Subject: pipe cutting machine for our hire fleet

We rent equipment to pipe fabricators and site yards, and we need a CNC plasma cutting machine for steel pipe. Customers want saddles, holes and mitres, all square-edged, on standard pipe from 33.7 to 219.1 mm outside diameter, up to 6 m long and 400 kg. At least 5 m of that length must be within reach. Now and then they will also cut flat sheet, 1,250 x 2,500 mm, on our slatted table set over the pipe's place at a height that you name.

The torch should follow the cut at up to 3 m/min, also around the smallest pipe, and land within 1 mm. Customers bring their own plasma source (125 A) and a machine torch weighing up to 3 kg, with a barrel up to 35 mm. Some fit a flame torch instead, so please switch propane at 0.5 bar and oxygen at 7 bar, with EN 560 inlets. Fume goes to a 100 mm hose.

Our units get hard use from people who have never seen them before. A torch that hits a pipe must survive. Shops are dusty, and floors are concrete that we may drill. Everything must work inside a bay of 8.5 x 5 m, cables included. Between hires it travels by truck: no piece over 4 m, and under 600 kg in all. Power is single-phase 220 V, 600 W without the plasma source. At the ends of the long powered travels, leave the finger gap of ISO 13854.

We expect 200 machines a year. This is a cheap product: price wins the order, though not at the cost of repairs. The builder is a small fabrication and machining shop. It cannot grind long guideways, and it cannot machine large frames after welding.

The designer's answer:

## What the pipe and the sheet ask for

A 400 kg pipe puts about 4 kN on its supports. With two supports set evenly about its middle, each takes 2 kN. Pipe tops vary by (219.1 − 33.7)/2 = 93 mm, so the torch needs that stroke plus clearance. At 3 m/min a 33.7 mm pipe turns at 3,000/(π × 33.7) = 28 rpm. The sheet sets the cross travel: over 1,250 mm.

## Moving the torch, not the pipe

| Layout | Verdict |
|---|---|
| Pipe fed past a fixed torch | A 6 m pipe needs about 12 m of floor; the bay has 8.5 m |
| Gantry over the pipe | Needs a second long rail, levelled to the first at every hire, and bars loading from one side |
| One rail beside the pipe, with a cantilever beam | Chosen: one straight guide and open loading, but the beam overhangs |

The pipe turns in a chuck on a low track and rests on two roller trolleys. The carriage runs on stands 980 mm to the side. It travels 5,790 mm and the beam 1,500 mm. Ladder track and rail are each split in two; the longest piece stays under 3.6 m, with dowels and floor lugs counted.

## Keeping an overhanging beam down

With the beam fully out, the torch is 1,980 mm from the rail's centre. I estimate 8 kg at the tip, 14 kg of beam and 25 kg of carriage.

- **Rollers:** moments about the near rod leave about 0.9 kN of uplift at the far one. Plain wheels would lift off, so four grooved rollers grip two 12 mm rods.
- **Stands:** about their runners' near edge, the overhang makes about 240 N m. Stands, rails and carriage, about 1.8 kN on a half-width of 110 mm, resist with 200 N m. On runners alone the stands would tip if left loose, so they must be held by M10 floor studs. A forgotten stud must not bring them down on someone: two feet on each stand also reach 300 mm from the rail's centre on the pipe's side, for 1.8 kN × 0.3 m = 540 N m against under 200 N m.
- **Sag:** the 38 x 76 x 2.5 box alone has I = (38 × 76³ − 33 × 71³)/12 = 406,000 mm⁴. Over the pipe, 850 mm from the nearest rollers, it sags about 1 mm, with the slope at the rollers counted. At full reach it sags about 10 mm, which arc-voltage height control must follow.

Rail and beam are aluminium extrusions with bought hardened rods rolled into their grooves, so nobody grinds a guideway. At 1,400 m of rail a year, a die is worth buying.

## Driving 5.8 metres

A single screw would break the 4 m limit. A belt would need tensioning at each hire and would lie among sparks. Racks 506 mm long bolt on and can be replaced singly.

| Axis | Available | Needed |
|---|---|---|
| Along | 1.9 N m × ½ × 5 × 0.95² / 0.015 m = 286 N | 47 kg at 1 m/s² = 47 N; the rest pulls cables |
| Across | 1.2 N m, same gearing: 180 N | 22 N at 1 m/s², plus hoses |
| Chuck | 8.5 N m × ½ × 15 × 0.95³ = 55 N m | 4 kN pipe bowed 5 mm: 20 N m; 4.4 kg m² at 4.6 rad/s²: 20 N m |
| Lift | 0.12 N m × 2π/0.003 m × 0.35 = 88 N | about 50 N of slide and torch |

The half allows for torque lost at speed. The chuck's 15:1 is a 5:1 right-angle reducer and a 34:102 gear pair; it allows 35 rpm. The Tr12 x 3 lift screw, at 35% efficiency, holds without a brake.

## One pipe axis for every diameter

The chuck's axis is fixed at 485 mm, so the rollers must rise and fall. Fixed V-blocks would need a set for each size. A screw jack under each top plate holds any height by itself. The rollers move between four stations, which keep their contact 28 to 54 degrees off vertical. The sizes need plate heights of 317 to 382 mm; the jack gives 317 to 437 mm.

Under the largest pipe each roller takes 1,000/0.663 = 1.5 kN. The 10 mm top plate carries (1,000 × 70 + 1,130 × 70) N mm on (160 − 13.2) × 10²/6 mm³, or 61 MPa, at its innermost row of holes. S355 bears that easily; the uneven 8 kN found below makes it 244 of 355 MPa, before the holes' notches.

The chuck grips 24 to 130 mm from outside and larger pipe from inside. Its hollow spindle runs in two taper bearings 200 mm apart and leads fume to the 100 mm spigot. Two brushes on a slip ring carry the cutting current past those bearings: 125 A / (2 × 2.0 × 3.2 cm²) = 10 A/cm².

## A torch that lets go

Three ball pins locate the torch holder and two magnets pull it on, with an estimated 240 N across their gap. Along the pipe it tips off at 240 × 12.5/249 = 12 N one way and 240 × 25/211.5 = 28 N the other; across the pipe I estimate 40 N. A switch reports it. A hot torch of up to 3 kg then falls, so a lanyard, about 85 mm of 3 mm wire rope, ties its holder to the tongue under the lifter's slider, which moves with it. It hangs slack until then and ends the fall after about 70 mm. A rigid clamp would pass the blow to the lifter. The holder also floats 5 mm, so that a second switch can find the pipe's surface.

## Pieces

| Family | Material | Process |
|---|---|---|
| Track, stands | galvanised tube | sawn, welded |
| Rail, beam | 6063-T6 | extruded, drilled |
| Racks, gears, spindle | C45 | cut from bar, toothed or turned |
| Carriage and drive plates | 6061-T6 | laser-cut, drilled |
| Lifter slider and ends | 6061-T6 | milled |
| Covers, trays | DC01, DX51D | laser-cut, some bent |
| Headstock, trolley decks | S235 | laser-cut, bent, welded |
| Axles, headstock pillars, bushes | 11SMnPb30 | turned |

The welded headstock is never machined. Its bearing housing is turned separately and fits milled seats in two flat plates. Chuck, jacks, motors, reducers, bearings, valves and, but for one relay board, the electronics are bought.

## Cables on the floor

Two cables trail from carriage to headstock and one to the beam. Torch lead and gas hoses run inside the beam. Clamps take the pull ahead of the plugs. A drag chain would cost more and be one more thing to align; the price is cable that can be trodden on. One carries 220 V and any can trip someone, as can the torch lead and gas hoses behind the beam and the rails' earth wire. All must leave the floor for drag chains along stands and beam, with a ramp over the crossing to the headstock, at a cost and a lead length still to be worked out.

## Putting it up and looking after it

The track is bolted down first and takes headstock and trolleys; then come stands and rails. The carriage feeds on from the rail's end and the beam slides through it. Both drives drop into mesh on slotted plates. Lifter, torch and wiring come last. With the rear panel off, the headstock's power supply, driver and contactor can be unscrewed and taken out.

## Check against the brief

| Target | Verdict |
|---|---|
| Pipe 33.7 to 219.1 mm | Met: chuck 24 to 262 mm, lift 130 mm for 93 mm; under 50 mm the torch is clamped 10 mm lower |
| 400 kg | Not met yet; the sums above hold only with both trolleys sharing evenly, and hand-set jacks don't ensure that. With the far one low, the chuck holds the pipe's end down and a near one 1.5 m away takes 4 kN × 3/1.5 = 8 kN, so each trolley needs a stronger jack than its 5 kN one and must be worked out and proof-loaded for 8 kN, as must the headstock for the 4 kN it holds down; under heavy pipe a track stop must keep the near trolley from standing closer |
| 5 m within reach | Met: 5.79 m; on a 6 m pipe about 100 mm at the chuck and 110 mm at the far end stay out of reach |
| Sheet 1,250 x 2,500 mm | Travel met at 1,500 x 5,790 mm, table top at 520 to 590 mm; cut height at full reach to be tested |
| 3 m/min | Met: 3.5 m/min; 35 rpm at the chuck |
| Within 1 mm | Not met yet on the sheet: at full reach the box alone slopes by 0.0075, which swings the nozzle, 425 mm below, 3 mm sideways; the beam must be stiffer or the control correct it. On pipe to be tested once the stands have their spacer bars and levelling screws; tooth play is 0.12 mm along and 0.2 mm around the largest pipe, before the reducers' |
| Bay 8.5 x 5 m | Met: about 7.5 x 4.4 m with cables and full beam travel |
| Pieces under 4 m | Met: under 3.6 m |
| Under 600 kg | Met by estimate: 469 kg, with room for a quarter more |
| Torch 3 kg, barrel 35 mm | Fits; thinner barrels take a liner; release and catch with a 3 kg torch to be tested |
| Torch survives a hit | To be tested |
| Gases, fume hose | Connections met; flow to be tested |
| Hard use by newcomers | Not met yet: cables, torch lead and gas hoses lie on the floor until drag chains and ramp are worked out |
| Dusty shops | Not met yet: scrapers on the rail's rods, seals and a filter on the headstock's fan are drawn, but the beam's rods need scrapers and the carriage's fan a filter too |
| 220 V, 600 W | To be tested; supplies are rated 600 W together, before losses, so the draw in the heaviest cut must be worked out first |
| Finger gap 25 mm | Met: 30 mm at the limit switch, less 58²/(2 × 1,000) = 2 mm of braking, leaves 28 mm |
| Cheap, 200 a year | Not costed; parts and hours must be priced before release |

A weak spot I accept: the jacks are slow, at 0.25 mm a turn, with one handwheel for both. The stands still depend on the floor to stay in line with the track; for the 1 mm they need spacer bars to it and levelling screws.

Open points, not yet in the model that follows; all hold up its release:

- drag chains and ramp
- stronger jacks, and trolleys worked out and proof-loaded for 8 kN, with headstock and track stop
- the beam's slope over the sheet, the stands' alignment, the beam rods' scrapers, the carriage fan's filter and the price

design.py (build123d, millimetres) builds the pieces and their assembly, and ends with product, the parts list, where each made piece names the folder of its shop programs. Its other words: bodies: what moves as one, the first standing still; joins: how the copies of a body hold; joints: a tree, each at 0 in the pose drawn; stops: copies that meet at the end of a range; couples: gears, screws, belts and cables; cables: drawn only; order: each copy with the way it comes from, and how far; show: about six seconds of the product at work; stands: false if it is held, hung or bolted down; mounted: what a wall, door or bench holds; carries: the load of its use; yearly: how many are made in a year; spec: the ratings, loads, sizes and flows of such a product; drives: what moves each axis; tools: tool points with their payload. Part 1 of 6:

FILE: design.py
"""CNC pipe plasma cutting machine: a portable cutter on stands beside a chuck and two roller trolleys."""

import math

from build123d import *


UP, DOWN, RIGHT, LEFT, BACK, FRONT = (0, 0, 1), (0, 0, -1), (1, 0, 0), (-1, 0, 0), (0, 1, 0), (0, -1, 0)
SIDES = (-1, 1)
STANDING = (Align.CENTER, Align.CENTER, Align.MIN)

# Fasteners, by thread diameter
PITCH = {3: 0.5, 4: 0.7, 5: 0.8, 6: 1, 8: 1.25, 10: 1.5, 12: 1.75}
CLEAR = {3: 3.4, 4: 4.5, 5: 5.5, 6: 6.6, 8: 9, 10: 11, 12: 13.5}
CAP_HEAD = {3: 5.5, 4: 7, 5: 8.5, 6: 10, 8: 13, 10: 16, 12: 18}
CAP_KEY = {3: 2.5, 4: 3, 5: 4, 6: 5, 8: 6, 10: 8, 12: 10}
BUTTON_HEAD = {3: 5.7, 4: 7.6, 5: 9.5, 6: 10.5, 8: 14}
SMALL_KEY = {3: 2, 4: 2.5, 5: 3, 6: 4, 8: 5}
SINK_D = {3: 6, 5: 9, 12: 19}
PIN_SEAT, LEAD_IN, ROD_LEAD_IN = 3.97, 0.4, 0.5
SUNK_HEAD = 2.24  # ISO 10642 head over thread diameter
CLINCH_HOLE, GX_HOLE, BUTTON_HOLE, GROMMET_HOLE = 5.4, 20.2, 22.3, 20
SWITCH_D, SWITCH_L = 12, 45  # inductive switch M12 x 1
FAN_SIZE, FAN_DEPTH, FAN_PITCH, FILTER_T = 60, 25, 50, 6
POWER_CABLE, SIGNAL_CABLE, TORCH_LEAD, CLIP_T, CLIP_TAB = 10, 8, 20, 1.6, 12  # trailing cables and their P-clips DIN 3016

# Track: two welded ladders that meet at y = 0
TRACK_L, TRACK_TUBE, TUBE_WALL, TUBE_R, GAUGE = 3500, 80, 2, 3, 450
TRACK_RAIL_W, TRACK_RAIL_H, SHORT_RAIL_L = 40, 20, 3040
TRACK_TOP = TRACK_TUBE + TRACK_RAIL_H
NEAR_TIES, FAR_TIES, TIE_L = (-3460, -1580), (1580, 3080, 3460), GAUGE - TRACK_TUBE
SPLICE_BAR, SPLICE_X, SPLICE_HOLE, SPLICE_ACCESS = (40, 10), 110, 10.5, 24  # two M10 draw the ladders' end ties together
ANCHOR_D, ANCHOR_IN = 10, 25  # the stands' floor studs, just inside their runners' open ends
ANCHOR_LUG, ANCHOR_X, ANCHORED_TIES = (50, 60, 6), 150, (*NEAR_TIES, TRACK_TUBE / 2, FAR_TIES[-1])  # the track's, in lugs behind its ties
TRACK_STOP_W, TRACK_STOP_H, TRACK_STOP_T, TRACK_STOP_Y = 30, 50, 6, -3470
PAD_W, PAD_T, PAD_X = 50, 12, 232

# Stands
RAIL_X = -980
STAND_L, STAND_TUBE_W, STAND_TUBE_H, STAND_PITCH, POST_L = 3100, 50, 30, 170, 710
STAND_H = POST_L + 2 * STAND_TUBE_H
STAND_Y = (-1240, 2220)
POST_ROWS = ((-1120, 1220), (2220, 1350))  # middle pair and pitch, for each stand
FOOT_REACH = 300  # from the rail's centre toward the pipe, so that loose stands don't tip under the beam
RAIL_BOLTS_Y, RAIL_WASHER = (-1250, 250, 1250), (8.4, 24, 2)

# Racks and pinions of X and Y
MODULE, PINION_TEETH, RACK_TEETH, RACK_SIZE, BACKLASH = 1, 30, 161, 15, 0.06
TOOTH = math.pi * MODULE
RACK_L, RACK_END_GAP = RACK_TEETH * TOOTH, 0.15
RACK_HOLES, RACK_HOLE_IN, RACK_SINK = [RACK_L / 2 + k * 200 for k in (-1, 0, 1)], 6.3, 5.5
PINION_R = MODULE * PINION_TEETH / 2
PINION_OUT = RACK_SIZE - MODULE + PINION_R  # from the rack's back to the pinion's axis
PINION_W, PINION_L, PINION_HUB, PINION_BORE, PINION_DROP, PINION_SET = 12, 22, 26, 14, 26, 17

# Aluminium rail
RACKS_A_RAIL = 7
RAIL_L, RAIL_W, RAIL_H, RAIL_WALL = RACKS_A_RAIL * RACK_L, 230, 95, 3
RIDGE_X, LEDGE_X, LEDGE_Z, DOME_EDGE, DOME_TOP, ARCH_Z = 90, 74, 80, 70, 88, 42
ROD_D, ROD_SLIP, ROD_GROOVE, ROD_X, ROD_Z = 12, 12.03, 12.1, 113, 86
CAP_PORT, PIN_PORT, END_CAP_T = (36, 48), (107, 30), 3
STOP_X, BUFFER_D, BUFFER_H, BUFFER_CORE, BUFFER_COLLAR = 82, 15, 30, 10, 4
OVERRUN, DOG_LEAD = 30, 5  # a limit switch halts X or Y with a finger's gap (ISO 13854: 25) left to the buffer
RAIL_EARTH_IN, RAIL_EARTH_Z, EARTH_LAND_T, EARTH_LAND_H = 40, 15, 8, 9  # the wall is thickened for the earth screws

# Guide rollers LFR5201-12
ROLLER_D, ROLLER_W, ROLLER_BORE, ROLLER_REACH = 35, 15.9, 12, 21.75
ROLLER_OFF, ECCENTRIC, BUSH_HEX, BUSH_HOLE = 13, 0.75, 18, 8.1
COLLAR, ECCENTRIC_HEAD, ROLLER_SPACER_D = ROLLER_OFF - ROLLER_W / 2, 9, 16

# Carriage: its frame lies on top of the floor plate, at the middle of the front face
Y_RANGE, X_RANGE, FLOAT = (-4295, 1495), (-500, 1000), 5
PLATE_T, SHEET_T = 10, 1.5
CAR_Y, CAR_Z, CAR_W, CAR_L, CAR_H = 1040, STAND_H + ROD_Z + ROLLER_OFF + PLATE_T, 350, 542, 278
INNER_W = CAR_W - 2 * SHEET_T
HOOD_SKIRT, HOOD_KNEE, HOOD_SLOPE, HOOD_BEVEL = -13, 138, 185, 32
HOOD = [(CAR_L, HOOD_SKIRT), (CAR_L, CAR_H - HOOD_BEVEL), (CAR_L - HOOD_BEVEL, CAR_H), (HOOD_SLOPE, CAR_H), (0, HOOD_KNEE), (0, HOOD_SKIRT)]
HOOD_TABS = [((0, 21), BACK), ((218, CAR_H), DOWN), ((CAR_L, 210), FRONT), ((CAR_L, 21), FRONT)]
TAB_W, TAB_L, TAB_HOLE = 26, 40, 28
SIDE_SCREWS = [(y + way[1] * TAB_HOLE, z + way[2] * TAB_HOLE) for (y, z), way in HOOD_TABS]
FLOOR_SCREWS_Y = (100, 271, 442)
PANEL_W, PANEL_H, PANEL_T, PANEL_CUT, PANEL_SCREWS = 292, 208, 6, (268, 180), (281, 140)
THC_SIZE, THC_AT, THC_SCREWS = (258, 190, 71), (-22, 325), (200, 130)
DIVIDER_SIZE, DIVIDER_AT, DIVIDER_SCREWS = (30, 170, 97), (124, 345), 130
GROMMET_AT = (-60, 470)
REAR_SOCKETS_X, REAR_SOCKET_Z = (-130, -85, 85, 130), 212
HOOD_CLIPS_AT = [(-150, z) for z in (98, 64, 30)]
CAR_FAN_AT, CAR_STOP_AT, MODE_SWITCH_AT, SIDE_EARTH_AT = (215, 110), (310, 205), (245, 205), (320, 60)
Y_ROLLERS_Y, SCRAPERS_Y, SCRAPER_T, SCRAPER_H, SCRAPER_SCREW_X = (70, 470), (25, 515), 12, 23, 132
Y_DRIVE_AT, Y_SWITCH_Y, EARTH_AT = (PINION_OUT - RIDGE_X, 325), 285, (-140, 315)
SADDLE_W, SADDLE_H, X_ROLLER_X, SADDLE_SCREWS_X = 320, 190, 130, (-148, -50, 50, 148)
BRACE_X, BRACE_L, BRACE_H, BRACE_FOOT_SCREWS, BRACE_BACK_SCREWS = 108, 80, 130, (30, 62), (45, 105)
SHELF_W, SHELF_Y, SHELF_PILLAR, X_SWITCH_X, PINION_HOLE = 160, (-31, 43), (64, 26), 62, 40
SHELF_WING = (INNER_W - 1, 24)  # it backs both sides where the X buffers meet them
MOTOR_PLATE, MOTOR_SLOTS, REDUCER_SCREWS, REDUCER_PILOT, REDUCER_L = (60, 100, 6), (30, 80), 40, 36, 53
X_MOTOR_L, Y_MOTOR_L, A_MOTOR_L, REDUCER_RATIO = 56, 76, 118, 5
NEMA23 = dict(side=57, pitch=47.14, pilot=38.1, shaft=8, out=21, flange=5)
NEMA34 = dict(side=86, pitch=69.6, pilot=73, shaft=14, out=32, flange=10)
RAIL_JOINT_Y = CAR_Y + Y_DRIVE_AT[1] - 360 * TOOTH

# Electronics tray in the carriage
TRAY_W, TRAY_Y, TRAY_Z, TRAY_POSTS = 326, (15, 265), 20, [(x, y) for x in (-156, 156) for y in (45, 257)]
SUPPLY_50, SUPPLY_150, SUPPLY_350 = (99, 82, (74, 62), 3), (159, 97, (117, 77), 3), (215, 115, (150, 50), 4)
DRIVE_SUPPLY_AT, SMALL_SUPPLIES_AT = (-102, 105), [(-5, 75), (85, 75)]
SMALL_DRIVER, LARGE_DRIVER, DRIVERS_AT = (118, 34, 76), (151, 52, 97), [(88, 203), (132, 203)]
BOARD_SIZE, BOARD_HOLES, BOARD_AT, BOARD_LIFT = (100, 70, 1.6), (90, 60), (5, 215), 8
BOARD_PORTS = {"supply": (-33, -29), "control": (3, -29), "X": (44, -12), "A": (44, 12), "valves": (5, 29), "start": (-28, 29), "mode": (28, 29)}
STRIP_AT, STRIP_SCREWS = (-105, 235), 70

# Cross beam: its frame lies on the front face, at mid height, behind the torch
BEAM_Y, BEAM_Z, BEAM_L, BEAM_END = 410, 103, 2530, 42
BEAM_D, BEAM_BOX, BEAM_WALL, BEAM_ROD_IN, BEAM_ROD_Z = 38, 38, 2.5, 10, 44
BEAM_SLOTS_Z, SLOT_LIP = (-22, 28), 1.8
BEAM_PORTS = [(33, -33), (33, 33), (5, 3)]
BEAM_RACK_IN, BEAM_LEDGE_Z, BEAM_STOP_IN, DOG_GAP = 43, -32, 51, 4.5
X_DOG_H, X_SWITCH_GAP = 2.75, 0.6  # the dogs' heads are domed, so each X switch is set this close over the crown
X_RACK_TEETH, X_RACK_START = 607, RAIL_X - 383 * TOOTH  # from buffer to buffer, so that it always fills the sides' windows
X_RACK_HOLES = [X_RACK_TEETH * TOOTH / 2 + k * 230 for k in range(-4, 5)]
BEAM_WINDOWS_X, BEAM_WINDOW = (-2195, -265, -40), (120, 30)
LAND_Z, LAND = -22, (4.5, 9)  # a thick strip in the back wall takes the screws of clips and earth lug
LEAD_CLIP_X, CABLE_CLIP_X, SUPPLY_HOSE_CLIP_X, BEAM_EARTH_X = -2266, -2440, -2472, -140
X_BUFFERS = [RAIL_X - end + side * (CAR_W / 2 + BUFFER_D / 2 + OVERRUN) for side, end in zip((1, -1), X_RANGE)]
X_DOGS = [RAIL_X - end + side * (X_SWITCH_X + DOG_LEAD) - X_RACK_START for side, end in zip((1, -1), X_RANGE)]
Y_BUFFERS = [CAR_Y + end + CAR_L / 2 + side * (CAR_L / 2 + BUFFER_D / 2 + OVERRUN) for side, end in zip(SIDES, Y_RANGE)]
Y_DOGS = [CAR_Y + Y_SWITCH_Y + end + side * DOG_LEAD for side, end in zip(SIDES, Y_RANGE)]
SADDLE_Y = BEAM_Y + BEAM_ROD_IN - ROLLER_OFF
X_DRIVE_Y = BEAM_Y + BEAM_RACK_IN + PINION_OUT
SHELF_Z = BEAM_Z + BEAM_LEDGE_Z + ROD_Z + ROLLER_OFF - LEDGE_Z
END_PLATE_T, GAS_INLETS, BEAM_SOCKET = 3, [(18.5, 26.5), (24, 4.5)], (21.2, -19)
FUEL_UNION, OXYGEN_UNION = 16.66, 13.16  # EN 560: G3/8 left-hand and G1/4 right-hand

# Gas valves of the flame torch
SHELF_T, VALVE_SHELF_END, VALVE_SHELF_Y, VALVE_SHELF_Z, VALVE_LIP = 3, 155, (-14, 90), -50, 21
MANIFOLD_SIZE, MANIFOLD_AT, VALVE_PITCH, GAS_THREAD = (96, 35, 30), (102, 12), 30, 10
GALLERY_Z, GALLERY_D, RISER_D, MANIFOLD_SCREWS = 11, 4.5, 5, [(-15, -8), (15, 11)]
JUNCTION_SIZE, JUNCTION_AT, JUNCTION_SCREWS = (40, 44, 44), (133, 64), 24
UNION_THREAD, UNION_L, NIPPLE_H = 12, 8, 13  # each valve is held by a union nut M12 x 1 and need not turn

# Lifter
LIFTER_W, LIFTER_D, LIFTER_Z, LIFTER_BACK_T, LIFTER_COVER_Z = 76, 62, (-85, 131), 8, (-85, 143)
COVER_W = LIFTER_W + 0.5  # inside the folded cover, with room for the scatter of its two bends
SCREW_Y, LIFT_ROD_X, ROD_SEAT, LIFTER_BOLT_X, END_SCREW_X = -25, 24, 5, 12, 12
SLIDER_W, SLIDER_Y, SLIDER_Z, SLIDER_H, BALL_BUSH_D, BALL_BUSH_L = 74, (-22, 16), -10, 30, 21, 57
LEAD_D, LEAD, NUT_D, NUT_SCREW_Y, COUPLING_L = 12, 3, 18, 12.5, 23
GEARBOX_OFF, GEARBOX_PILOT, GEARBOX_SINK, GEARBOX_SCREWS = 7, 12.3, 3, (26.8, 15.5)  # four of the six holes of a 37 mm gear motor
Z_SWITCHES_Z, SWITCH_GAP = (-68.5, 88.5), 0.4  # 130 of stroke between them; the gap is set by the switch's thread
COVER_SCREW_Y, SCREW_BEARING, SCREW_SEAT = -45, (8, 16, 5), 15.99
RETAINER, RETAINER_SCREWS, SCREW_PASS, COUPLING_D, COUPLING_GRIP = (36, 22, 2), 26, 13, 16, 10
HOSE_D, QUICK_D, QUICK_L = 9, 20, 75
HOSE_CLIP_AT, HOSE_CLIP_T, HOSE_CLIP_SEATS, HOSE_CLIP_SCREWS = (20, 112), 12, (28, 56, 84), (-14, 0)
TONGUE_W, TONGUE_T, TONGUE_L, TONGUE_SCREWS = 30, 8, 237, (18, 16)
TONGUE_Y = SCREW_Y + SLIDER_Y[0]
TORCH_Y, TORCH_TIP, TORCH_L, TORCH_D = -105, -425, 278, 28
TORCH_PLUG_D = 22  # the lead ends in a union nut M16 x 1.5, which is drawn through the beam and its grommets
CLAMP_Z, CLAMP_W, CLAMP_H, CLAMP_GAP, CLAMP_SCREW_X, CAP_EAR = -186, 70, 30, 0.5, 27.5, 12  # for pipe under 50 the torch is clamped 10 lower
CLAMP_BORE, CAP_WALL, LINER_SLIT = 35, 5, 3  # the largest standard barrel; thinner ones lie in a slit insulating liner
MAGNET_D, MAGNET_H, MAGNET_AT, MAGNET_GAP, MAGNET_PLATE_T = 25, 7, (17, -2.5), 0.2, 5
BALL_PINS, BALL_D, SPINE_W, SPINE_Z = [(-29, 10), (29, 10), (0, -27.5)], 6, 16, (-34, 23)  # centred on the magnets' pull
VEE_DEPTH, VEE_RUN = BALL_D / math.sqrt(2), 2
FLAT_SWITCH, FLAT_SWITCH_SCREWS, SENSING_SPOT, SHIM_T = (8, 28, 4.7), [(0, 1), (0, 9)], -10, 1
MINI_H, MINI_L, MINI_HOLES, MINI_RAIL_L, MINI_PITCH = 13, 34.7, (20, 15), 62, 25  # MGN12C
FLOAT_PINS = [(-10, CLAMP_Z - MINI_L / 2 - 2), (-10, CLAMP_Z + MINI_L / 2 + 2 + FLOAT)]
TOUCH_AT, TOUCH_Z, BRACKET_SCREWS_Z = (32, -87), -161, (-174, -184)
LANYARD_Z, LANYARD_AT, LANYARD_D, EYE_T = -180, (9, -9), 3, 1.5  # wire rope from the tongue's side to the torch holder's

# Headstock: its frame lies on the spindle axis, in the front face
HEAD_Y, AXIS_Z, HEAD_W, HEAD_L, HEAD_TOP, HEAD_BEVEL = 3050, 485, 410, 400, 235, 80
BASE_W, BASE_T, FRONT_T, SHELL_T, SERVICE_T = 524, 6, 8, 3, 2
HEAD_FOOT = TRACK_TUBE + PAD_T + BASE_T - AXIS_Z
HEAD_HALF = [(HEAD_W / 2, HEAD_FOOT), (HEAD_W / 2, HEAD_TOP - HEAD_BEVEL), (HEAD_W / 2 - HEAD_BEVEL, HEAD_TOP)]
FOOT_BOLT_Y, LEVEL_SCREW_Y = 160, 70
PILLARS, PILLAR_D = [(x, z) for z in (145, -175, -355) for x in (-35, 35)], 20
SHELL_TABS = [((s * HEAD_W / 2, z), (-s, 0, 0)) for s in SIDES for z in (-330, -60)] + [((x, HEAD_TOP), DOWN) for x in (-80, 80)]
SHELL_TAB_W, SHELL_TAB_L, SHELL_TAB_HOLE = 40, 27, 17
SERVICE_SCREWS = [(x + way[0] * SHELL_TAB_HOLE, z + way[2] * SHELL_TAB_HOLE) for (x, z), way in SHELL_TABS]
VENTS_Z = (-85, -155, -225)
BULKHEAD_Y, BULKHEAD_W, BULKHEAD_Z = 247, 350, (-372, 170)
HOUSING_D, HOUSING_BORE, SPIGOT_D, HOUSING_L = 150, 115, 140, 257
TAPER_BORE, TAPER_D, TAPER_W, SEAL_D, SEAL_W, BEARING_IN = 80, 125, 29, 100, 12, 14  # bearing 32016
CUP_SEAT, CONE_SEAT, JOURNAL = TAPER_D - 0.03, TAPER_BORE + 0.02, TAPER_BORE - 0.02  # N7; m6 under the front cone; g6 under the rear one
SPINDLE_BORE, SPINDLE_NOSE, SPINDLE_TAIL, SPINDLE_END, NOSE_CIRCLE = 60, 12, 70, 415, 80
SEAL_STRETCH, SEAL_PRESS = 2, 1
RING_BORE, RING_SEAT, RING_D, RING_L = 75, 75.06, 90, 66  # slip ring, warmed and shrunk on
DUCT_D, DUCT_L, DUCT_FLANGE, DUCT_CIRCLE = 100, 60, 140, 122  # spigot for the shop's fume hose
GEAR_MODULE, GEAR_TEETH, DRIVE_TEETH, GEAR_W, GEAR_HUB, GEAR_BACKLASH = 2, 102, 34, 20, 20, 0.1
GEAR_Y, GEAR_KEY, DRIVE_KEY, PINION_KEY = HOUSING_L - BEARING_IN, (10, 8, 32), (6, 6, 20), (5, 5, 20)
NUT_Y, SPINDLE_THREAD_L, RELIEF, DRIVE_W, DRIVE_BORE = GEAR_Y + GEAR_HUB + GEAR_W, 18, (77, 4), 24, 20
GEAR_KEY_Y, DRIVE_GEAR_Y = GEAR_Y + 18, GEAR_Y + GEAR_HUB + (GEAR_W - DRIVE_W) / 2
MESH_ANGLE, GEAR_CENTRES = 28.5, GEAR_MODULE * (GEAR_TEETH + DRIVE_TEETH) / 2
DRIVE_X, DRIVE_Z = (GEAR_CENTRES * f(math.radians(MESH_ANGLE)) for f in (math.cos, math.sin))
ANGLE_BOX, ANGLE_BACK, ANGLE_SIDE, ANGLE_PILOT, ANGLE_CIRCLE = 80, 105, 75, 50, 66
MOTOR_BOX, MOTOR_BOX_D, MOTOR_BOX_LIP, MOTOR_WINDOW = 150, 115, 20, 124
MOTOR_Y = BULKHEAD_Y - ANGLE_BACK
BOX_SCREWS = [(MOTOR_BOX / 2 + 11, s * 45) for s in SIDES] + [(s * 45, -MOTOR_BOX / 2 - 11) for s in SIDES]
BRUSH_Y, BRUSH_W, BRUSH_FOOT_Z, BRUSH_R, BRUSH_SCREW_X, BRUSH_ANGLE = 323, 56, -138, 72, 20, 30
BRUSH_SECTION = (20, 32)  # two brushes, ground to the ring: 10 A/cm2 at 125 A, and either carries it alone
BRUSH_FOOT_W, BRUSH_PLATE_W, BRUSH_PLATE_Z = 100, 140, (-100, -36)
DUST_TRAY_X, DUST_TRAY_Z, DUST_TRAY_LIP = (-105, 170), -126, 14
ACCESS_D, SUPPLY_PLATE, SUPPLY_PLATE_SCREWS = 22, (70, 246), 230
SHELL_EARTH_AT, SHELL_BOND_AT, SERVICE_EARTH_AT = (315, -360), (360, -365), (25, -365)
CHUCK_SUPPLY_AT, CHUCK_DRIVER_AT, CONTACTOR_AT, HEAD_STRIP_AT, HEAD_EARTH_AT = (-112, -245), (140, -240), (78, -240), (0, -260), (0, -320)
CONTACTOR_SCREWS = 84
HEAD_SOCKETS, INLET_AT, INLET_CUT, WORK_SOCKET_AT = [(-140, -330), (-95, -330)], (-20, -320), (27.5, 47.5), (125, -60)
SERVICE_CLIPS_AT = [(-170, -290), (-170, -255)]
HEAD_FAN_AT, HEAD_STOP_AT, RESET_AT = (-110, -200), (330, 90), (330, 10)

# Chuck K11-250: register 206, three M12 on 226
CHUCK_D, CHUCK_H, CHUCK_BORE, CHUCK_BACK, REGISTER_D, REGISTER_H, CHUCK_CIRCLE = 250, 80, 80, 30, 206, 5, 226
BACKPLATE_T, JAW_W, JAW_L, JAW_SLOT, JAW_TURN, KEY_Z = 24, 30, 95, 22, 45, 30
CHUCK_SINK, NOSE_SINK, JAW_RANGE = 12.5, 9, (-45, 8)
PIPE_D, PIPE_WALL, PIPE_L = 114, 3, 1745

# Trolleys
TROLLEYS_Y, LIFT_RANGE = (-1520, 1540), (317, 437)
DECK_W, DECK_L, DECK_H, DECK_T, DECK_Z = 480, 270, 75, 4, 190
DOUBLER = (270, 110, 6)
WHEEL_D, WHEEL_W, FLANGE_D, FLANGE_W, WHEEL_OUT, FLANGE_PLAY = 78, 30, 88, 4, 78, 1.5
WHEEL_X = (GAUGE - TRACK_RAIL_W) / 2 - FLANGE_PLAY - FLANGE_W + WHEEL_W / 2
WHEEL_Y, WHEEL_Z = DECK_L / 2 + WHEEL_OUT, TRACK_TOP + WHEEL_D / 2
EAR_T, EAR_GAP, EAR_R, EAR_ROOT, AXLE_D, AXLE_HEAD, AXLE_HOLE = 6, 34, 28, (-18, 42), 12, 22, 12.3
EAR_PLAY = 0.6  # what the welded ears may stray, inward or outward
AXLE_GRIP = EAR_GAP / 2 + EAR_T + EAR_PLAY
WHEEL_BEARING, SPACER_D, SPACER_BORE, SPACER_PILOT = (15, 35, 11), 20, 12.2, (14.97, 10.5)  # 6202; a spacer sticks in each bore
CLIP_GROOVE, AXLE_GROOVE = 1.6, (11.5, 1.1)  # DIN 472 35 x 1.5 and DIN 471 12 x 1
TOP_PLATE, POST_X, GUIDE_POST_D, GUIDE_POST_L = (320, 160, 10), 105, 20, 222  # wound right down, the posts clear the ties by 5
CRADLE_X, CRADLE_STATIONS, CRADLE_H, CRADLE_BASE, CRADLE_SCREW_Y, CRADLE_EAR_TOP = 70, (42, 70, 92, 112), 65, (62, 150, 6), 58, 14
PIPE_ROLLER_D, PIPE_ROLLER_EDGE = 80, 4
TOP_PLATES_Z = (415, AXIS_Z - CRADLE_H - math.sqrt(((PIPE_D + PIPE_ROLLER_D) / 2) ** 2 - CRADLE_X**2))
SLEEVE_D, SLEEVE_BORE, SLEEVE_FLANGE, SLEEVE_CIRCLE = 25, 20.25, (45, 45, 6), 44
SLEEVE_Z = (-10, 110)  # the sleeves end under the top plate's lowest place
WORM_X, WORM_Z, WORM_D, WORM_END, JACK_RATIO, JACK_LEAD, JACK_SCREW_D = -31, 44, 14, 85, 16, 4, 20
JACK_BOLTS, JACK_FLANGE_CIRCLE = [(x, y) for x in (-67, 36) for y in (-42, 42)], 50
HANDWHEEL_D, HANDWHEEL_HUB, EXTENSION_L, EXTENSION_D, EXTENSION_SOCKET, HUB_PIN_IN = 160, 26, 106, 25, 22, 20
EXTENSION_BORE = WORM_D + 0.03
JACK_WELL, JACK_COLLAR = 20, 6  # the stop collar rises into the case; wound right down, it clears the ties by 4
JACK_SCREW_L, JACK_CAP_Z = LIFT_RANGE[1] - TOP_PLATE[2] - DECK_Z - JACK_WELL, 87
JACK_NUT_H = LIFT_RANGE[0] - TOP_PLATE[2] - 8 - DECK_Z - JACK_CAP_Z

# Bought units
VALVE_H, NEEDLE_H = 62, 28
CONTROLLER_D, SCREEN = 55, ((-124, 32), (-28, 68))
SUPPLY_H, SUPPLY_STEP, STRIP_H, LUG_T, TERMINAL_H = 30, 17, 20, 3, 10
BUTTON_DEPTH, SOCKET_BACK, PLUG_L, LUG_L, LUG_Z = 47, 12, 46, 19, 3.5
POWER_BACK, POWER_FACE, POWER_PLUG_L, POWER_THREAD = 14, 16, 66, 24


# ---------------------------------------------------------------- places, sketches and features


def at(x=0, y=0, z=0, up=UP, along=None):
    """A place whose z axis points along up and whose x axis along along."""
    return Plane((x, y, z), x_dir=along or (BACK if abs(up[0]) == 1 else RIGHT), z_dir=up).location


def corners(dx, dy):
    return [(sx * dx / 2, sy * dy / 2) for sx in SIDES for sy in SIDES]


def diagonal(dx, dy):
    return corners(dx, dy)[::3]


def circle(diameter, count, start=0):
    angles = [math.radians(start + k * 360 / count) for k in range(count)]
    return [(diameter / 2 * math.cos(a), diameter / 2 * math.sin(a)) for a in angles]


def shifted(points, by):
    return [(x + by[0], y + by[1]) for x, y in points]


def on(points, z=0, up=UP):
    """Places at these points of a level face."""
    return [at(x, y, z, up) for x, y in points]


def both_halves(half):
    return [*half, *[(-x, y) for x, y in reversed(half)]]


def outline(points, plane=Plane.XY):
    with BuildSketch(plane) as sketch:
        Polygon(*points, align=None)
    return sketch.sketch


def turned(*points, mode=Mode.ADD):
    """Revolves a profile of (radius, z) about z."""
    revolve(outline(points, Plane.XZ), Axis.Z, mode=mode)


def block(x, y, z, mode=Mode.ADD):
    """A box between the two values of each of x, y and z."""
    with Locations((sum(x) / 2, sum(y) / 2, sum(z) / 2)):
        Box(*(abs(b - a) for a, b in (x, y, z)), mode=mode)


def boss(diameter, z0, z1, places=((0, 0),), mode=Mode.ADD):
    with Locations(*places), Locations((0, 0, z0)):
        Cylinder(diameter / 2, z1 - z0, align=STANDING, mode=mode)


def hexagon(flats, z0, z1, mode=Mode.ADD):
    with BuildSketch(Plane.XY.offset(z0)) as sketch:
        RegularPolygon(flats / 2, 6, major_radius=False)
    extrude(sketch.sketch, z1 - z0, mode=mode)


def holes(diameter, places, depth=None):
    with Locations(*places):
        Hole(diameter / 2, depth)


def lead_ins(diameter, places, size=LEAD_IN):
    """Chamfers the mouths of holes."""
    with Locations(*places), Locations(at(up=DOWN)):
        Cone(diameter / 2 + size, diameter / 2, size, align=STANDING, mode=Mode.SUBTRACT)


def sunk_holes(thread, places):
    with Locations(*places):
        CounterSinkHole(CLEAR[thread] / 2, SUNK_HEAD * thread / 2, counter_sink_angle=90)


def slots(length, width, places, depth):
    with BuildSketch(*[Plane(place) for place in places]) as sketch:
        SlotOverall(length, width)
    extrude(sketch.sketch, -depth, mode=Mode.SUBTRACT)


def folded(points, thickness, plane):
    """Section of bent sheet: one face follows the points, the metal lies to its left, the inside radius is one thickness."""
    line = [Vector(p) for p in points]
    ways = [(b - a).normalized() for a, b in zip(line, line[1:])]
    lefts = [Vector(-w.Y, w.X) for w in ways]
    mitres = [lefts[0], *[(a + b) / (1 + a.dot(b)) for a, b in zip(lefts, lefts[1:])], lefts[-1]]
    other = [p + m * thickness for p, m in zip(line, mitres)]
    with BuildSketch(plane) as sketch:
        Polygon(*line, *reversed(other), align=None)
        for k in range(1, len(line) - 1):
            outer, inner = (line[k], other[k]) if ways[k - 1].cross(ways[k]).Z > 0 else (other[k], line[k])
            fillet(sketch.vertices().sort_by_distance(inner)[0], thickness)
            fillet(sketch.vertices().sort_by_distance(outer)[0], 2 * thickness)
    return sketch.sketch


def flange(edge, outward, inward, width, leg, thickness, relief=True):
    """A flange bent square at a point of a sheet's outer edge, flush with that edge, between two reliefs."""
    plane = Plane(edge, x_dir=outward, z_dir=Vector(outward).cross(Vector(inward)))
    root, notch = 3 * thickness, width / 2 + thickness * relief
    extrude(outline([(-root, 0), (0, 0), (0, thickness), (-root, thickness)], plane), notch, both=True, mode=Mode.SUBTRACT)
    extrude(folded([(-root, 0), (0, 0), (0, leg)], thickness, plane), width / 2, both=True)


def involute_teeth(module, teeth, backlash, plane):
    """A spur gear of 20 degrees with a tooth on +x."""
    pressure = math.radians(20)
    pitch_r = module * teeth / 2
    base_r, tip_r, root_r = pitch_r * math.cos(pressure), pitch_r + module, pitch_r - 1.25 * module

    def flank(tooth, side, r):
        roll = math.acos(min(base_r / r, 1))
        half = (math.pi * module / 2 - backlash) / (2 * pitch_r) + math.tan(pressure) - pressure - math.tan(roll) + roll
        angle = 2 * math.pi * tooth / teeth + side * half
        return r * math.cos(angle), r * math.sin(angle)

    with BuildSketch(plane) as sketch:
        with BuildLine(mode=Mode.PRIVATE) as tooth:
            ThreePointArc(*[flank(0, -1, r) for r in (root_r, pitch_r, tip_r)])
            Line(flank(0, -1, tip_r), flank(0, 1, tip_r))
            ThreePointArc(*[flank(0, 1, r) for r in (tip_r, pitch_r, root_r)])
            Line(flank(0, 1, root_r), flank(1, -1, root_r))
        make_face([edge.rotate(Axis.Z, 360 * k / teeth) for k in range(teeth) for edge in tooth.edges()])
    return sketch.sketch


def key_seat(shaft, key):
    """Distance from the axis to the floor of a DIN 6885 keyway."""
    return shaft / 2 - {5: 3, 6: 3.5, 8: 5}[key[1]]


def key_reach(bore, key):
    return key_seat(bore, key) + key[1] + 0.3


def keyed_bore(bore, key, length):
    turned((0, 0), (bore / 2 + 0.5, 0), (bore / 2, 0.5), (bore / 2, length - 0.5), (bore / 2 + 0.5, length), (0, length), mode=Mode.SUBTRACT)
    block((0, key_reach(bore, key)), (-key[0] / 2, key[0] / 2), (0, length), Mode.SUBTRACT)


def key_place(shaft, key, z):
    return at(key_seat(shaft, key), 0, z, RIGHT, UP)


def keyway(shaft, key, z):
    slots(key[2], key[0], [key_place(shaft, key, z)], -key[1])


# ---------------------------------------------------------------- track, stands and rail


def make_tube(width, height, length):
    """Hollow section along y, its underside on z = 0."""
    with BuildPart() as tube:
        with BuildSketch(Plane.XZ), Locations((0, height / 2)):
            RectangleRounded(width, height, TUBE_R)
            RectangleRounded(width - 2 * TUBE_WALL, height - 2 * TUBE_WALL, TUBE_R - TUBE_WALL, mode=Mode.SUBTRACT)
        extrude(amount=length / 2, both=True)
    return tube.part


def make_track_beam():
    return make_tube(TRACK_TUBE, TRACK_TUBE, TRACK_L)


def make_track_tie():
    return make_tube(TRACK_TUBE, TRACK_TUBE, TIE_L)


def splice_holes(diameter, side):
    holes(diameter, [at(side * TRACK_TUBE / 2, s * SPLICE_X, TRACK_TUBE / 2, (side, 0, 0)) for s in SIDES], TUBE_WALL)


def make_near_joint_tie():
    with BuildPart() as tie:
        add(make_track_tie())
        splice_holes(SPLICE_HOLE, 1)
    return tie.part


def make_far_joint_tie():
    with BuildPart() as tie:
        add(make_track_tie())
        splice_holes(SPLICE_HOLE, -1)
        splice_holes(SPLICE_ACCESS, 1)
    return tie.part


def make_splice_bar():
    with BuildPart() as bar:
        Box(TIE_L - 10, *SPLICE_BAR, align=STANDING)
        holes(10, both_halves([(SPLICE_X, 0)]))
    return bar.part


def make_anchor_lug():
    with BuildPart() as lug:
        Box(*ANCHOR_LUG, align=(Align.CENTER, Align.MIN, Align.MIN))
        fillet(lug.edges().filter_by(Axis.Z).group_by(Axis.Y)[-1], 8)
        holes(CLEAR[ANCHOR_D] + 1, [(0, ANCHOR_LUG[1] - ANCHOR_IN)])
    return lug.part


def make_track_rail():
    return make_tube(TRACK_RAIL_W, TRACK_RAIL_H, TRACK_L)


def make_short_track_rail():
    return make_tube(TRACK_RAIL_W, TRACK_RAIL_H, SHORT_RAIL_L)


def make_track_stop():
    with BuildPart() as stop:
        block((-TRACK_STOP_W / 2, TRACK_STOP_W / 2), (0, TRACK_STOP_H), (0, TRACK_STOP_T))
        fillet(stop.edges().filter_by(Axis.Z).group_by(Axis.Y)[-1], 4)
    return stop.part


def make_headstock_pad():
    with BuildPart() as pad:
        Box(PAD_W, HEAD_L, PAD_T, align=STANDING)
        holes(12, [(0, s * FOOT_BOLT_Y) for s in SIDES])
    return pad.part


def make_foot_runner():
    with BuildPart() as runner:
        add(make_tube(STAND_TUBE_W, STAND_TUBE_H, STAND_L))
        holes(CLEAR[ANCHOR_D], on(diagonal(0, STAND_L - 2 * ANCHOR_IN), 0, DOWN), TUBE_WALL)
    return runner.part


def make_top_runner():
    with BuildPart() as runner:
        add(make_tube(STAND_TUBE_W, STAND_TUBE_H, STAND_L))
        holes(CLEAR[8], [(0, y) for y in RAIL_BOLTS_Y])
        holes(RAIL_WASHER[1] + 1, on([(0, y) for y in RAIL_BOLTS_Y], 0, DOWN), TUBE_WALL)  # bolt and washer pass the lower wall
    return runner.part


def make_stand_post():
    return make_tube(STAND_TUBE_H, STAND_TUBE_W, POST_L)


def make_stand_tie():
    return make_tube(STAND_TUBE_W, STAND_TUBE_H, STAND_PITCH - STAND_TUBE_W)


def make_stand_foot():
    return make_tube(STAND_TUBE_W, STAND_TUBE_H, FOOT_REACH - (STAND_PITCH + STAND_TUBE_W) / 2)


def rail_outline(plane):
    """Two legs under a domed deck, with a ridge along each edge."""
    edge = RAIL_W / 2
    half = [(52, ARCH_Z), (66, 0), (edge - 2, 0), (edge - 2, 48), (edge - 4, 50), (edge - 4, 53), (edge, 57), (edge, RAIL_H),
            (RIDGE_X, RAIL_H), (RIDGE_X, LEDGE_Z), (LEDGE_X, LEDGE_Z), (LEDGE_X, DOME_EDGE)]
    with BuildSketch(plane) as sketch:
        with BuildLine():
            Polyline(*both_halves(half[::-1]))
            ThreePointArc((-LEDGE_X, DOME_EDGE), (0, DOME_TOP), (LEDGE_X, DOME_EDGE))
        make_face()
    return sketch.sketch


RAIL_EARTHS = [at(2 - RAIL_W / 2, y, RAIL_EARTH_Z, LEFT, DOWN) for y in (RAIL_EARTH_IN, RAIL_L - RAIL_EARTH_IN)]


def make_rail():
    wall, inside, slot = RAIL_WALL, RAIL_W / 2 - RAIL_WALL, STAND_PITCH / 2
    with BuildPart() as rail:
        with BuildSketch(Plane.XZ):
            add(rail_outline(Plane.XY))
            with BuildSketch(mode=Mode.SUBTRACT):  # chambers, T-slot 8 and screw ports
                Polygon((68.2, wall), (slot - 11, wall), (slot - 11, 15.5), (slot + 11, 15.5), (slot + 11, wall), (inside - 2, wall),
                        (inside - 2, 46.8), (inside - 4, 48.8), (inside - 4, 54.2), (inside, 58.2), (inside, 76), (104, 81), (104, RAIL_H - 4.5),
                        (RIDGE_X + wall, RAIL_H - 4.5), (RIDGE_X + wall, LEDGE_Z - 6), (LEDGE_X + wall, LEDGE_Z - 6),
                        (LEDGE_X + wall, DOME_EDGE - 1), (55.5, ARCH_Z), align=None)
                with BuildLine():
                    Polyline((wall / 2, DOME_TOP - wall), (wall / 2, ARCH_Z + wall), (54, ARCH_Z + wall), (72, 67.6))
                    RadiusArc((wall / 2, DOME_TOP - wall), (72, 67.6), 158)
                make_face()
                with Locations(CAP_PORT, PIN_PORT):
                    Circle(5.5, mode=Mode.SUBTRACT)
                    Circle(2.5)
                with Locations((RAIL_W / 2 - 2 - EARTH_LAND_T / 2, RAIL_EARTH_Z)):
                    Rectangle(EARTH_LAND_T, EARTH_LAND_H, mode=Mode.SUBTRACT)
                with Locations((ROD_X, ROD_Z)):
                    Circle(ROD_GROOVE / 2)
                with Locations((100, RAIL_H)):
                    Rectangle(8, 3)
                with Locations((slot, 0)):
                    Rectangle(8.2, 10)
                with Locations((slot, 8.5)):
                    Rectangle(16, 8)
                mirror(about=Plane.YZ)
        extrude(amount=-RAIL_L)
        holes(5, on([(RACK_HOLE_IN - RIDGE_X, k * RACK_L + y) for k in range(RACKS_A_RAIL) for y in RACK_HOLES], LEDGE_Z), 8)
        holes(5, on([(STOP_X, (y - RAIL_JOINT_Y) % RAIL_L) for y in Y_DOGS], LEDGE_Z), 8)
        holes(6, on([(STOP_X, (y - RAIL_JOINT_Y) % RAIL_L) for y in Y_BUFFERS], LEDGE_Z), 8)
        holes(6, [at(x, y, z, FRONT) for x, z in both_halves([CAP_PORT]) for y in (0, RAIL_L)], 15)
        holes(5, RAIL_EARTHS, EARTH_LAND_T)
    return rail.part


def make_rail_end_cap():
    with BuildPart() as cap:
        extrude(rail_outline(Plane.XY), END_CAP_T)
        holes(CLEAR[6], both_halves([CAP_PORT]))
    return cap.part


def make_rod(length):
    with BuildPart() as rod:
        Cylinder(ROD_D / 2, length, align=STANDING)
        chamfer(rod.edges().filter_by(GeomType.CIRCLE), ROD_LEAD_IN)
    return rod.part


def make_rail_rod():
    return make_rod(RAIL_L)


def make_beam_rod():
    return make_rod(BEAM_L)


def make_rack(count=RACK_TEETH, screws=RACK_HOLES):
    slope, pitch_line = math.tan(math.radians(20)), RACK_SIZE - MODULE
    root, half = pitch_line - 1.25 * MODULE, TOOTH / 4 - BACKLASH / 2
    tooth = both_halves([(half + 1.25 * MODULE * slope, root), (half - MODULE * slope, RACK_SIZE)])
    teeth = [point for k in reversed(range(count)) for point in shifted(tooth, ((k + 0.5) * TOOTH, 0))]
    start, end = RACK_END_GAP, count * TOOTH - RACK_END_GAP
    with BuildPart() as rack:
        extrude(outline([(start, root), (start, 0), (end, 0), (end, root), *teeth]), RACK_SIZE)
        with Locations(*[(x, RACK_HOLE_IN, RACK_SIZE) for x in screws]):
            CounterBoreHole(CLEAR[5] / 2, SINK_D[5] / 2, RACK_SINK)
    return rack.part


def make_beam_rack():
    with BuildPart() as rack:
        add(make_rack(X_RACK_TEETH, X_RACK_HOLES))
        holes(CLEAR[5], [(x, RACK_HOLE_IN) for x in X_DOGS])
    return rack.part


# ---------------------------------------------------------------- carriage

Y_ROLLERS = [(s * (ROD_X + ROLLER_REACH), y) for s in SIDES for y in Y_ROLLERS_Y]
X_ROLLERS = [(x * X_ROLLER_X, BEAM_Z + s * (BEAM_ROD_Z + ROLLER_REACH)) for s in SIDES for x in SIDES]
SCRAPERS = [(s * SCRAPER_SCREW_X, y) for s in SIDES for y in SCRAPERS_Y]
FLOOR_SUNK = ([(x, SADDLE_Y - PLATE_T / 2) for x in SADDLE_SCREWS_X]
              + [(s * BRACE_X, SADDLE_Y - PLATE_T - y) for s in SIDES for y in BRACE_FOOT_SCREWS]
              + shifted(both_halves([SHELF_PILLAR]), (0, X_DRIVE_Y)))
X_SWITCHES = both_halves([(X_SWITCH_X, BEAM_Y + BEAM_STOP_IN - X_DRIVE_Y)])
SLOPE = at(0, HOOD_SLOPE / 2, (HOOD_KNEE + CAR_H) / 2, (0, HOOD_KNEE - CAR_H, HOOD_SLOPE))
HOOD_EARTH = at(-152, CAR_L - SHEET_T, 165, FRONT)
HOOD_CLIPS = [at(x, CAR_L, z, BACK, LEFT) for x, z in HOOD_CLIPS_AT]
ROOF_SCREWS = shifted(corners(*THC_SCREWS), THC_AT) + shifted(diagonal(0, DIVIDER_SCREWS), DIVIDER_AT)
SUPPLY_SCREWS = shifted(diagonal(*SUPPLY_150[2][::-1]), DRIVE_SUPPLY_AT)
SUPPLY_SCREWS += [p for c in SMALL_SUPPLIES_AT for p in shifted(diagonal(*SUPPLY_50[2][::-1]), c)]
TRAY_NUTS = [p for c in DRIVERS_AT for p in shifted(diagonal(0, SMALL_DRIVER[0] - 9), c)] + shifted(diagonal(STRIP_SCREWS, 0), STRIP_AT)


def make_carriage_floor():
    with BuildPart() as floor:
        block((-INNER_W / 2, INNER_W / 2), (2, CAR_L - 2), (-PLATE_T, 0))
        holes(PINION_HOLE, [Y_DRIVE_AT])
        holes(BUSH_HOLE, Y_ROLLERS)
        holes(6, shifted(corners(*MOTOR_SLOTS), Y_DRIVE_AT))
        holes(4, TRAY_POSTS + SCRAPERS)
        holes(5, [EARTH_AT])
        holes(SWITCH_D, [(STOP_X, Y_SWITCH_Y)])
        sunk_holes(6, on(FLOOR_SUNK, -PLATE_T, DOWN))
        holes(4, [at(s * INNER_W / 2, y, -PLATE_T / 2, (s, 0, 0)) for s in SIDES for y in FLOOR_SCREWS_Y], 10)
    return floor.part


def make_saddle():
    with BuildPart() as saddle:
        block((-SADDLE_W / 2, SADDLE_W / 2), (0, SADDLE_H), (0, PLATE_T))
        fillet(saddle.edges().filter_by(Axis.Z).group_by(Axis.Y)[-1], 12)
        with BuildSketch(), Locations((0, SADDLE_H / 2 + 5)):
            RectangleRounded(150, 90, 20)
        extrude(amount=PLATE_T, mode=Mode.SUBTRACT)
        holes(BUSH_HOLE, X_ROLLERS)
        sunk_holes(6, on([(s * BRACE_X, z) for s in SIDES for z in BRACE_BACK_SCREWS], 0, DOWN))
        holes(6, [at(x, 0, PLATE_T / 2, FRONT) for x in SADDLE_SCREWS_X], 12)
    return saddle.part


def make_saddle_brace():
    with BuildPart() as brace:
        extrude(outline([(0, 0), (BRACE_L, 0), (BRACE_L, 22), (22, BRACE_H), (0, BRACE_H)]), PLATE_T / 2, both=True)
        holes(6, [at(x, 0, 0, FRONT) for x in BRACE_FOOT_SCREWS] + [at(0, y, 0, LEFT) for y in BRACE_BACK_SCREWS], 12)
    return brace.part


def make_motor_shelf():
    with BuildPart() as shelf:
        block((-SHELF_W / 2, SHELF_W / 2), SHELF_Y, (0, PLATE_T))
        with Locations((0, SHELF_Y[0])):
            Box(*SHELF_WING, PLATE_T, align=(Align.CENTER, Align.MIN, Align.MIN))
        fillet(shelf.edges().filter_by(Axis.Z), 5)
        holes(PINION_HOLE, [(0, 0)])
        holes(6, corners(*MOTOR_SLOTS[::-1]))
        holes(SWITCH_D, X_SWITCHES)
        sunk_holes(6, on(both_halves([SHELF_PILLAR]), PLATE_T))
    return shelf.part


def make_pillar(length, thread):
    with BuildPart() as pillar:
        Cylinder(PILLAR_D / 2, length, align=STANDING)
        chamfer(pillar.edges().filter_by(GeomType.CIRCLE), 0.5)
        holes(thread, [at(up=DOWN), at(z=length)], 2 * thread)
    return pillar.part


def make_shelf_pillar():
    return make_pillar(SHELF_Z, 6)


def make_motor_plate():
    with BuildPart() as plate:
        Box(*MOTOR_PLATE, align=STANDING)
        fillet(plate.edges().filter_by(Axis.Z), 4)
        holes(REDUCER_PILOT + 0.3, [(0, 0)])
        slots(10, CLEAR[6], on(corners(*MOTOR_SLOTS), MOTOR_PLATE[2]), MOTOR_PLATE[2])  # they set the mesh
        sunk_holes(5, on(corners(REDUCER_SCREWS, REDUCER_SCREWS), 0, DOWN))
    return plate.part


def make_pinion():
    with BuildPart() as pinion:
        extrude(involute_teeth(MODULE, PINION_TEETH, BACKLASH, Plane.XY), PINION_W)
        boss(PINION_HUB, PINION_W, PINION_L)
        keyed_bore(PINION_BORE, PINION_KEY, PINION_L)
        holes(5, [at(0, PINION_HUB / 2, PINION_SET, BACK)], 8)
    return pinion.part


def make_roller_bush(head=COLLAR, offset=0):
    end = head + ROLLER_W - 0.4
    with BuildPart() as bush:
        hexagon(BUSH_HEX, 0, head - 1)
        turned((0, head - 1), (8.5, head - 1), (8.5, head), (ROLLER_BORE / 2, head), (ROLLER_BORE / 2, end - 0.4),
               (ROLLER_BORE / 2 - 0.4, end), (0, end))
        holes(BUSH_HOLE, [(-offset, 0)])
    return bush.part


def make_eccentric_bush():
    """Its hexagon lies on the roller's free side, where a spanner holds it while the bolt is tightened."""
    return make_roller_bush(ECCENTRIC_HEAD, ECCENTRIC)


def make_roller_spacer():
    return make_ring(BUSH_HOLE, ROLLER_SPACER_D, COLLAR)


def make_scraper():
    with BuildPart() as scraper:
        block((RAIL_W / 2 + 1 - SCRAPER_SCREW_X, 12), (-SCRAPER_H, 0), (-SCRAPER_T / 2, SCRAPER_T / 2))
        holes(ROD_D + 0.4, [(ROD_X - SCRAPER_SCREW_X, -ROLLER_OFF)])
        holes(CLEAR[4], [at(up=BACK)])
    return scraper.part


def make_hood():
    with BuildPart() as hood:
        extrude(folded(HOOD, SHEET_T, Plane.YZ), INNER_W / 2, both=True)
        for side in SIDES:
            for (y, z), inward in HOOD_TABS:
                flange((side * INNER_W / 2, y, z), (side, 0, 0), inward, TAB_W, TAB_L, SHEET_T)
        holes(CLINCH_HOLE, [at(0, y, z, RIGHT) for y, z in SIDE_SCREWS])
        with BuildSketch(Plane(SLOPE)):
            RectangleRounded(*PANEL_CUT, 2)
        extrude(amount=-SHEET_T, mode=Mode.SUBTRACT)
        holes(CLEAR[4], [SLOPE * p for p in on(corners(*PANEL_SCREWS))] + on(ROOF_SCREWS, CAR_H), SHEET_T)
        holes(GROMMET_HOLE, on([GROMMET_AT], CAR_H), SHEET_T)
        holes(5, [HOOD_EARTH], SHEET_T)
        holes(CLINCH_HOLE, HOOD_CLIPS, SHEET_T)
        holes(GX_HOLE, [at(x, CAR_L, REAR_SOCKET_Z, BACK) for x in REAR_SOCKETS_X], SHEET_T)
        slots(70, 4, [at(x, CAR_L, z, BACK) for x in (-90, 0, 90) for z in range(120, 170, 10)], SHEET_T)  # air outlet
    return hood.part


def make_right_side():
    """The window follows beam and rack too closely for a finger; the stop pins stay outside it."""
    crest, back, ledge = BEAM_ROD_Z + ROD_D / 2 + 2, BEAM_BOX + 2, BEAM_RACK_IN + RACK_SIZE + 2
    rack = BEAM_LEDGE_Z + RACK_SIZE + DOG_GAP
    window = [(-2, -crest), (22, -crest), (22, -back), (ledge, -back), (ledge, rack), (BEAM_D + 3, rack), (BEAM_D + 3, back), (22, back),
              (22, crest), (-2, crest)]
    with BuildPart() as side:
        with BuildSketch() as sketch:
            Polygon(*HOOD, align=None)
            fillet(sketch.vertices(), 2 * SHEET_T)
            Polygon(*shifted(window, (BEAM_Y, BEAM_Z)), align=None, mode=Mode.SUBTRACT)
        extrude(amount=SHEET_T)
        holes(CLEAR[4], SIDE_SCREWS + [(y, -PLATE_T / 2) for y in FLOOR_SCREWS_Y])
        holes(5, [SIDE_EARTH_AT])
    return side.part


def fan_grille(centre, thickness):
    holes(CLEAR[4], shifted(diagonal(FAN_PITCH, FAN_PITCH), centre))
    for row, length in enumerate((30, 44, 52, 54, 52, 44, 30)):
        slots(length, 4, on([(centre[0], centre[1] + 7 * (row - 3))], thickness), thickness)


def make_left_side():
    with BuildPart() as side:
        add(make_right_side())
        fan_grille(CAR_FAN_AT, SHEET_T)
        holes(BUTTON_HOLE, [CAR_STOP_AT, MODE_SWITCH_AT])
    return side.part


def make_tray():
    with BuildPart() as tray:
        block((-TRAY_W / 2, TRAY_W / 2), TRAY_Y, (0, SHEET_T))
        fillet(tray.edges().filter_by(Axis.Z), 4)
        holes(CLEAR[4], TRAY_POSTS)
        holes(CLEAR[3], SUPPLY_SCREWS)
        holes(CLINCH_HOLE, TRAY_NUTS)
        holes(4.2, shifted(corners(*BOARD_HOLES), BOARD_AT))
    return tray.part


def make_relay_board():
    with BuildPart() as board:
        Box(*BOARD_SIZE, align=STANDING)
        holes(3.2, corners(*BOARD_HOLES))
    return board.part


# ---------------------------------------------------------------- cross beam and gas valves

LEAD_CLIP, BEAM_CABLE_CLIP = (at(x, BEAM_D, LAND_Z, BACK, LEFT) for x in (LEAD_CLIP_X, CABLE_CLIP_X))
SUPPLY_HOSE_CLIP, BEAM_EARTH = at(SUPPLY_HOSE_CLIP_X, BEAM_STOP_IN, BEAM_LEDGE_Z), at(BEAM_EARTH_X, BEAM_D, LAND_Z, BACK)

def beam_outline(plane):
    crest = BEAM_ROD_Z + 2
    edge = [(0, BEAM_BOX + 2), (1.5, BEAM_BOX + 3), (1.5, crest), (18.5, crest), (20, BEAM_BOX)]
    ledge_end = BEAM_RACK_IN + RACK_SIZE
    ledge = [(ledge_end, -BEAM_BOX), (ledge_end, BEAM_LEDGE_Z), (BEAM_RACK_IN, BEAM_LEDGE_Z), (BEAM_RACK_IN, BEAM_LEDGE_Z + 2), (BEAM_D, BEAM_LEDGE_Z + 2)]
    return outline([*[(y, -z) for y, z in edge], *ledge, (BEAM_D, BEAM_BOX), *edge[::-1]], plane)


def make_cross_beam():
    from_front = (Align.MIN, Align.CENTER)
    with BuildPart() as beam:
        with BuildSketch(Plane.YZ.offset(BEAM_END)):
            add(beam_outline(Plane.XY))
            with Locations((BEAM_WALL, 0)):
                Rectangle(BEAM_D - 2 * BEAM_WALL, 2 * (BEAM_BOX - BEAM_WALL), align=from_front, mode=Mode.SUBTRACT)
            with Locations(*[(0, z) for z in BEAM_SLOTS_Z]):  # T-slots 5
                Rectangle(9, 15, align=from_front)
                Rectangle(SLOT_LIP, 5.2, align=from_front, mode=Mode.SUBTRACT)
                with Locations((SLOT_LIP, 0)):
                    Rectangle(5, 10, align=from_front, mode=Mode.SUBTRACT)
            with Locations((BEAM_D, LAND_Z)):
                Rectangle(*LAND, align=(Align.MAX, Align.CENTER))
            with Locations(*BEAM_PORTS):
                Circle(4.7)
                Circle(2.1, mode=Mode.SUBTRACT)
            with Locations(*[(BEAM_ROD_IN, s * BEAM_ROD_Z) for s in SIDES]):
                Circle(ROD_GROOVE / 2, mode=Mode.SUBTRACT)
        extrude(amount=-BEAM_L)
        slots(*BEAM_WINDOW, [at(x, BEAM_D, 0, BACK) for x in BEAM_WINDOWS_X], BEAM_WALL)
        holes(5, on([(X_RACK_START + x, BEAM_RACK_IN + RACK_HOLE_IN) for x in X_RACK_HOLES + X_DOGS], BEAM_LEDGE_Z), 8)
        holes(5, [LEAD_CLIP, SUPPLY_HOSE_CLIP, BEAM_EARTH], 8)
        holes(4, [BEAM_CABLE_CLIP], 8)
        holes(6, on([(x, BEAM_STOP_IN) for x in X_BUFFERS], BEAM_LEDGE_Z), 8)
        holes(5, [at(x, y, z, RIGHT) for x in (BEAM_END, BEAM_END - BEAM_L) for y, z in BEAM_PORTS], 15)
    return beam.part


def make_beam_end_plate():
    with BuildPart() as plate:
        with BuildSketch(), Locations((BEAM_D / 2, 0)):
            RectangleRounded(BEAM_D + 3, 2 * BEAM_ROD_Z + ROD_D, 3)
        extrude(amount=END_PLATE_T)
        holes(CLEAR[5], BEAM_PORTS)
        holes(GAS_THREAD + 0.3, GAS_INLETS)
        holes(GX_HOLE, [BEAM_SOCKET])
    return plate.part


def make_valve_shelf():
    front, back = VALVE_SHELF_Y
    lip_start = BEAM_END + 14
    with BuildPart() as shelf:
        section = [(BEAM_END, -VALVE_SHELF_Z), (BEAM_END, VALVE_SHELF_Z), (VALVE_SHELF_END, VALVE_SHELF_Z)]
        extrude(folded(section, SHELF_T, Plane.XZ.offset(-back)), back - front)
        flange(((lip_start + VALVE_SHELF_END) / 2, front, VALVE_SHELF_Z + SHELF_T), FRONT, DOWN, VALVE_SHELF_END - lip_start, VALVE_LIP, SHELF_T)
        holes(CLEAR[5], [at(BEAM_END, y, z, LEFT) for y, z in BEAM_PORTS], SHELF_T)
        holes(CLEAR[4], shifted(MANIFOLD_SCREWS, MANIFOLD_AT) + shifted(diagonal(0, JUNCTION_SCREWS), JUNCTION_AT))
    return shelf.part


VALVE_PORTS = on([(k * VALVE_PITCH, 0) for k in (-1, 0, 1)], MANIFOLD_SIZE[2])
INLET_PORTS = [at(k * VALVE_PITCH, MANIFOLD_SIZE[1] / 2, GALLERY_Z, BACK) for k in (-1, 0)]
PLUG_PORT = at(MANIFOLD_SIZE[0] / 2, 0, GALLERY_Z, RIGHT)


def make_gas_manifold():
    """Fuel gas feeds the first valve; oxygen feeds the second and, along the plugged gallery, the third."""
    length, width, height = MANIFOLD_SIZE
    riser = height - GALLERY_Z + 3
    with BuildPart() as manifold:
        Box(length, width, height, align=STANDING)
        holes(GAS_THREAD, [*VALVE_PORTS, *INLET_PORTS, PLUG_PORT], 9)  # M10 x 1
        holes(RISER_D, VALVE_PORTS, riser)
        with Locations(*[port * at(0, 0, -riser, DOWN) for port in VALVE_PORTS]):
            Cone(RISER_D / 2, 0, 0.3 * RISER_D, align=STANDING, mode=Mode.SUBTRACT)
        holes(GALLERY_D, INLET_PORTS, width / 2)
        holes(GALLERY_D, [PLUG_PORT], length / 2)
        holes(4, on(MANIFOLD_SCREWS, 0, DOWN), 9)
    return manifold.part


# ---------------------------------------------------------------- lifter and torch holder

END_SCREWS = [(s * END_SCREW_X, z) for z in (LIFTER_Z[0] + PLATE_T / 2, LIFTER_Z[1] - PLATE_T / 2) for s in SIDES]
LIFTER_BOLTS = [(s * LIFTER_BOLT_X, z) for s in SIDES for z in BEAM_SLOTS_Z]
LIFT_RODS = both_halves([(LIFT_ROD_X, 0)])
LIFT_ROD_L = LIFTER_Z[1] - LIFTER_Z[0] - 2 * (PLATE_T - ROD_SEAT) - 0.4
LIFT_MOTOR_SCREWS = shifted(corners(*GEARBOX_SCREWS), (0, -GEARBOX_OFF))
TONGUE_HOLES = shifted(corners(*TONGUE_SCREWS), (0, SLIDER_Z + SLIDER_H / 2))
MINI_RAIL_HOLES = [(0, k * MINI_PITCH) for k in (-1, 0, 1)]
MAGNETS, FLAT_SWITCH_AT = both_halves([MAGNET_AT]), (0, MAGNET_AT[1] - SENSING_SPOT)
HOLDER_BACK = TONGUE_Y - TONGUE_T - MINI_H - MAGNET_PLATE_T - MAGNET_H - MAGNET_GAP - TORCH_Y
HOSE_CLIP_HOLES = shifted([(0, z) for z in HOSE_CLIP_SCREWS], HOSE_CLIP_AT)
TONGUE_EYE, HOLDER_EYE = at(-TONGUE_W / 2, LANYARD_Z, TONGUE_T / 2, LEFT, FRONT), at(-CLAMP_W / 2, *LANYARD_AT, LEFT, DOWN)
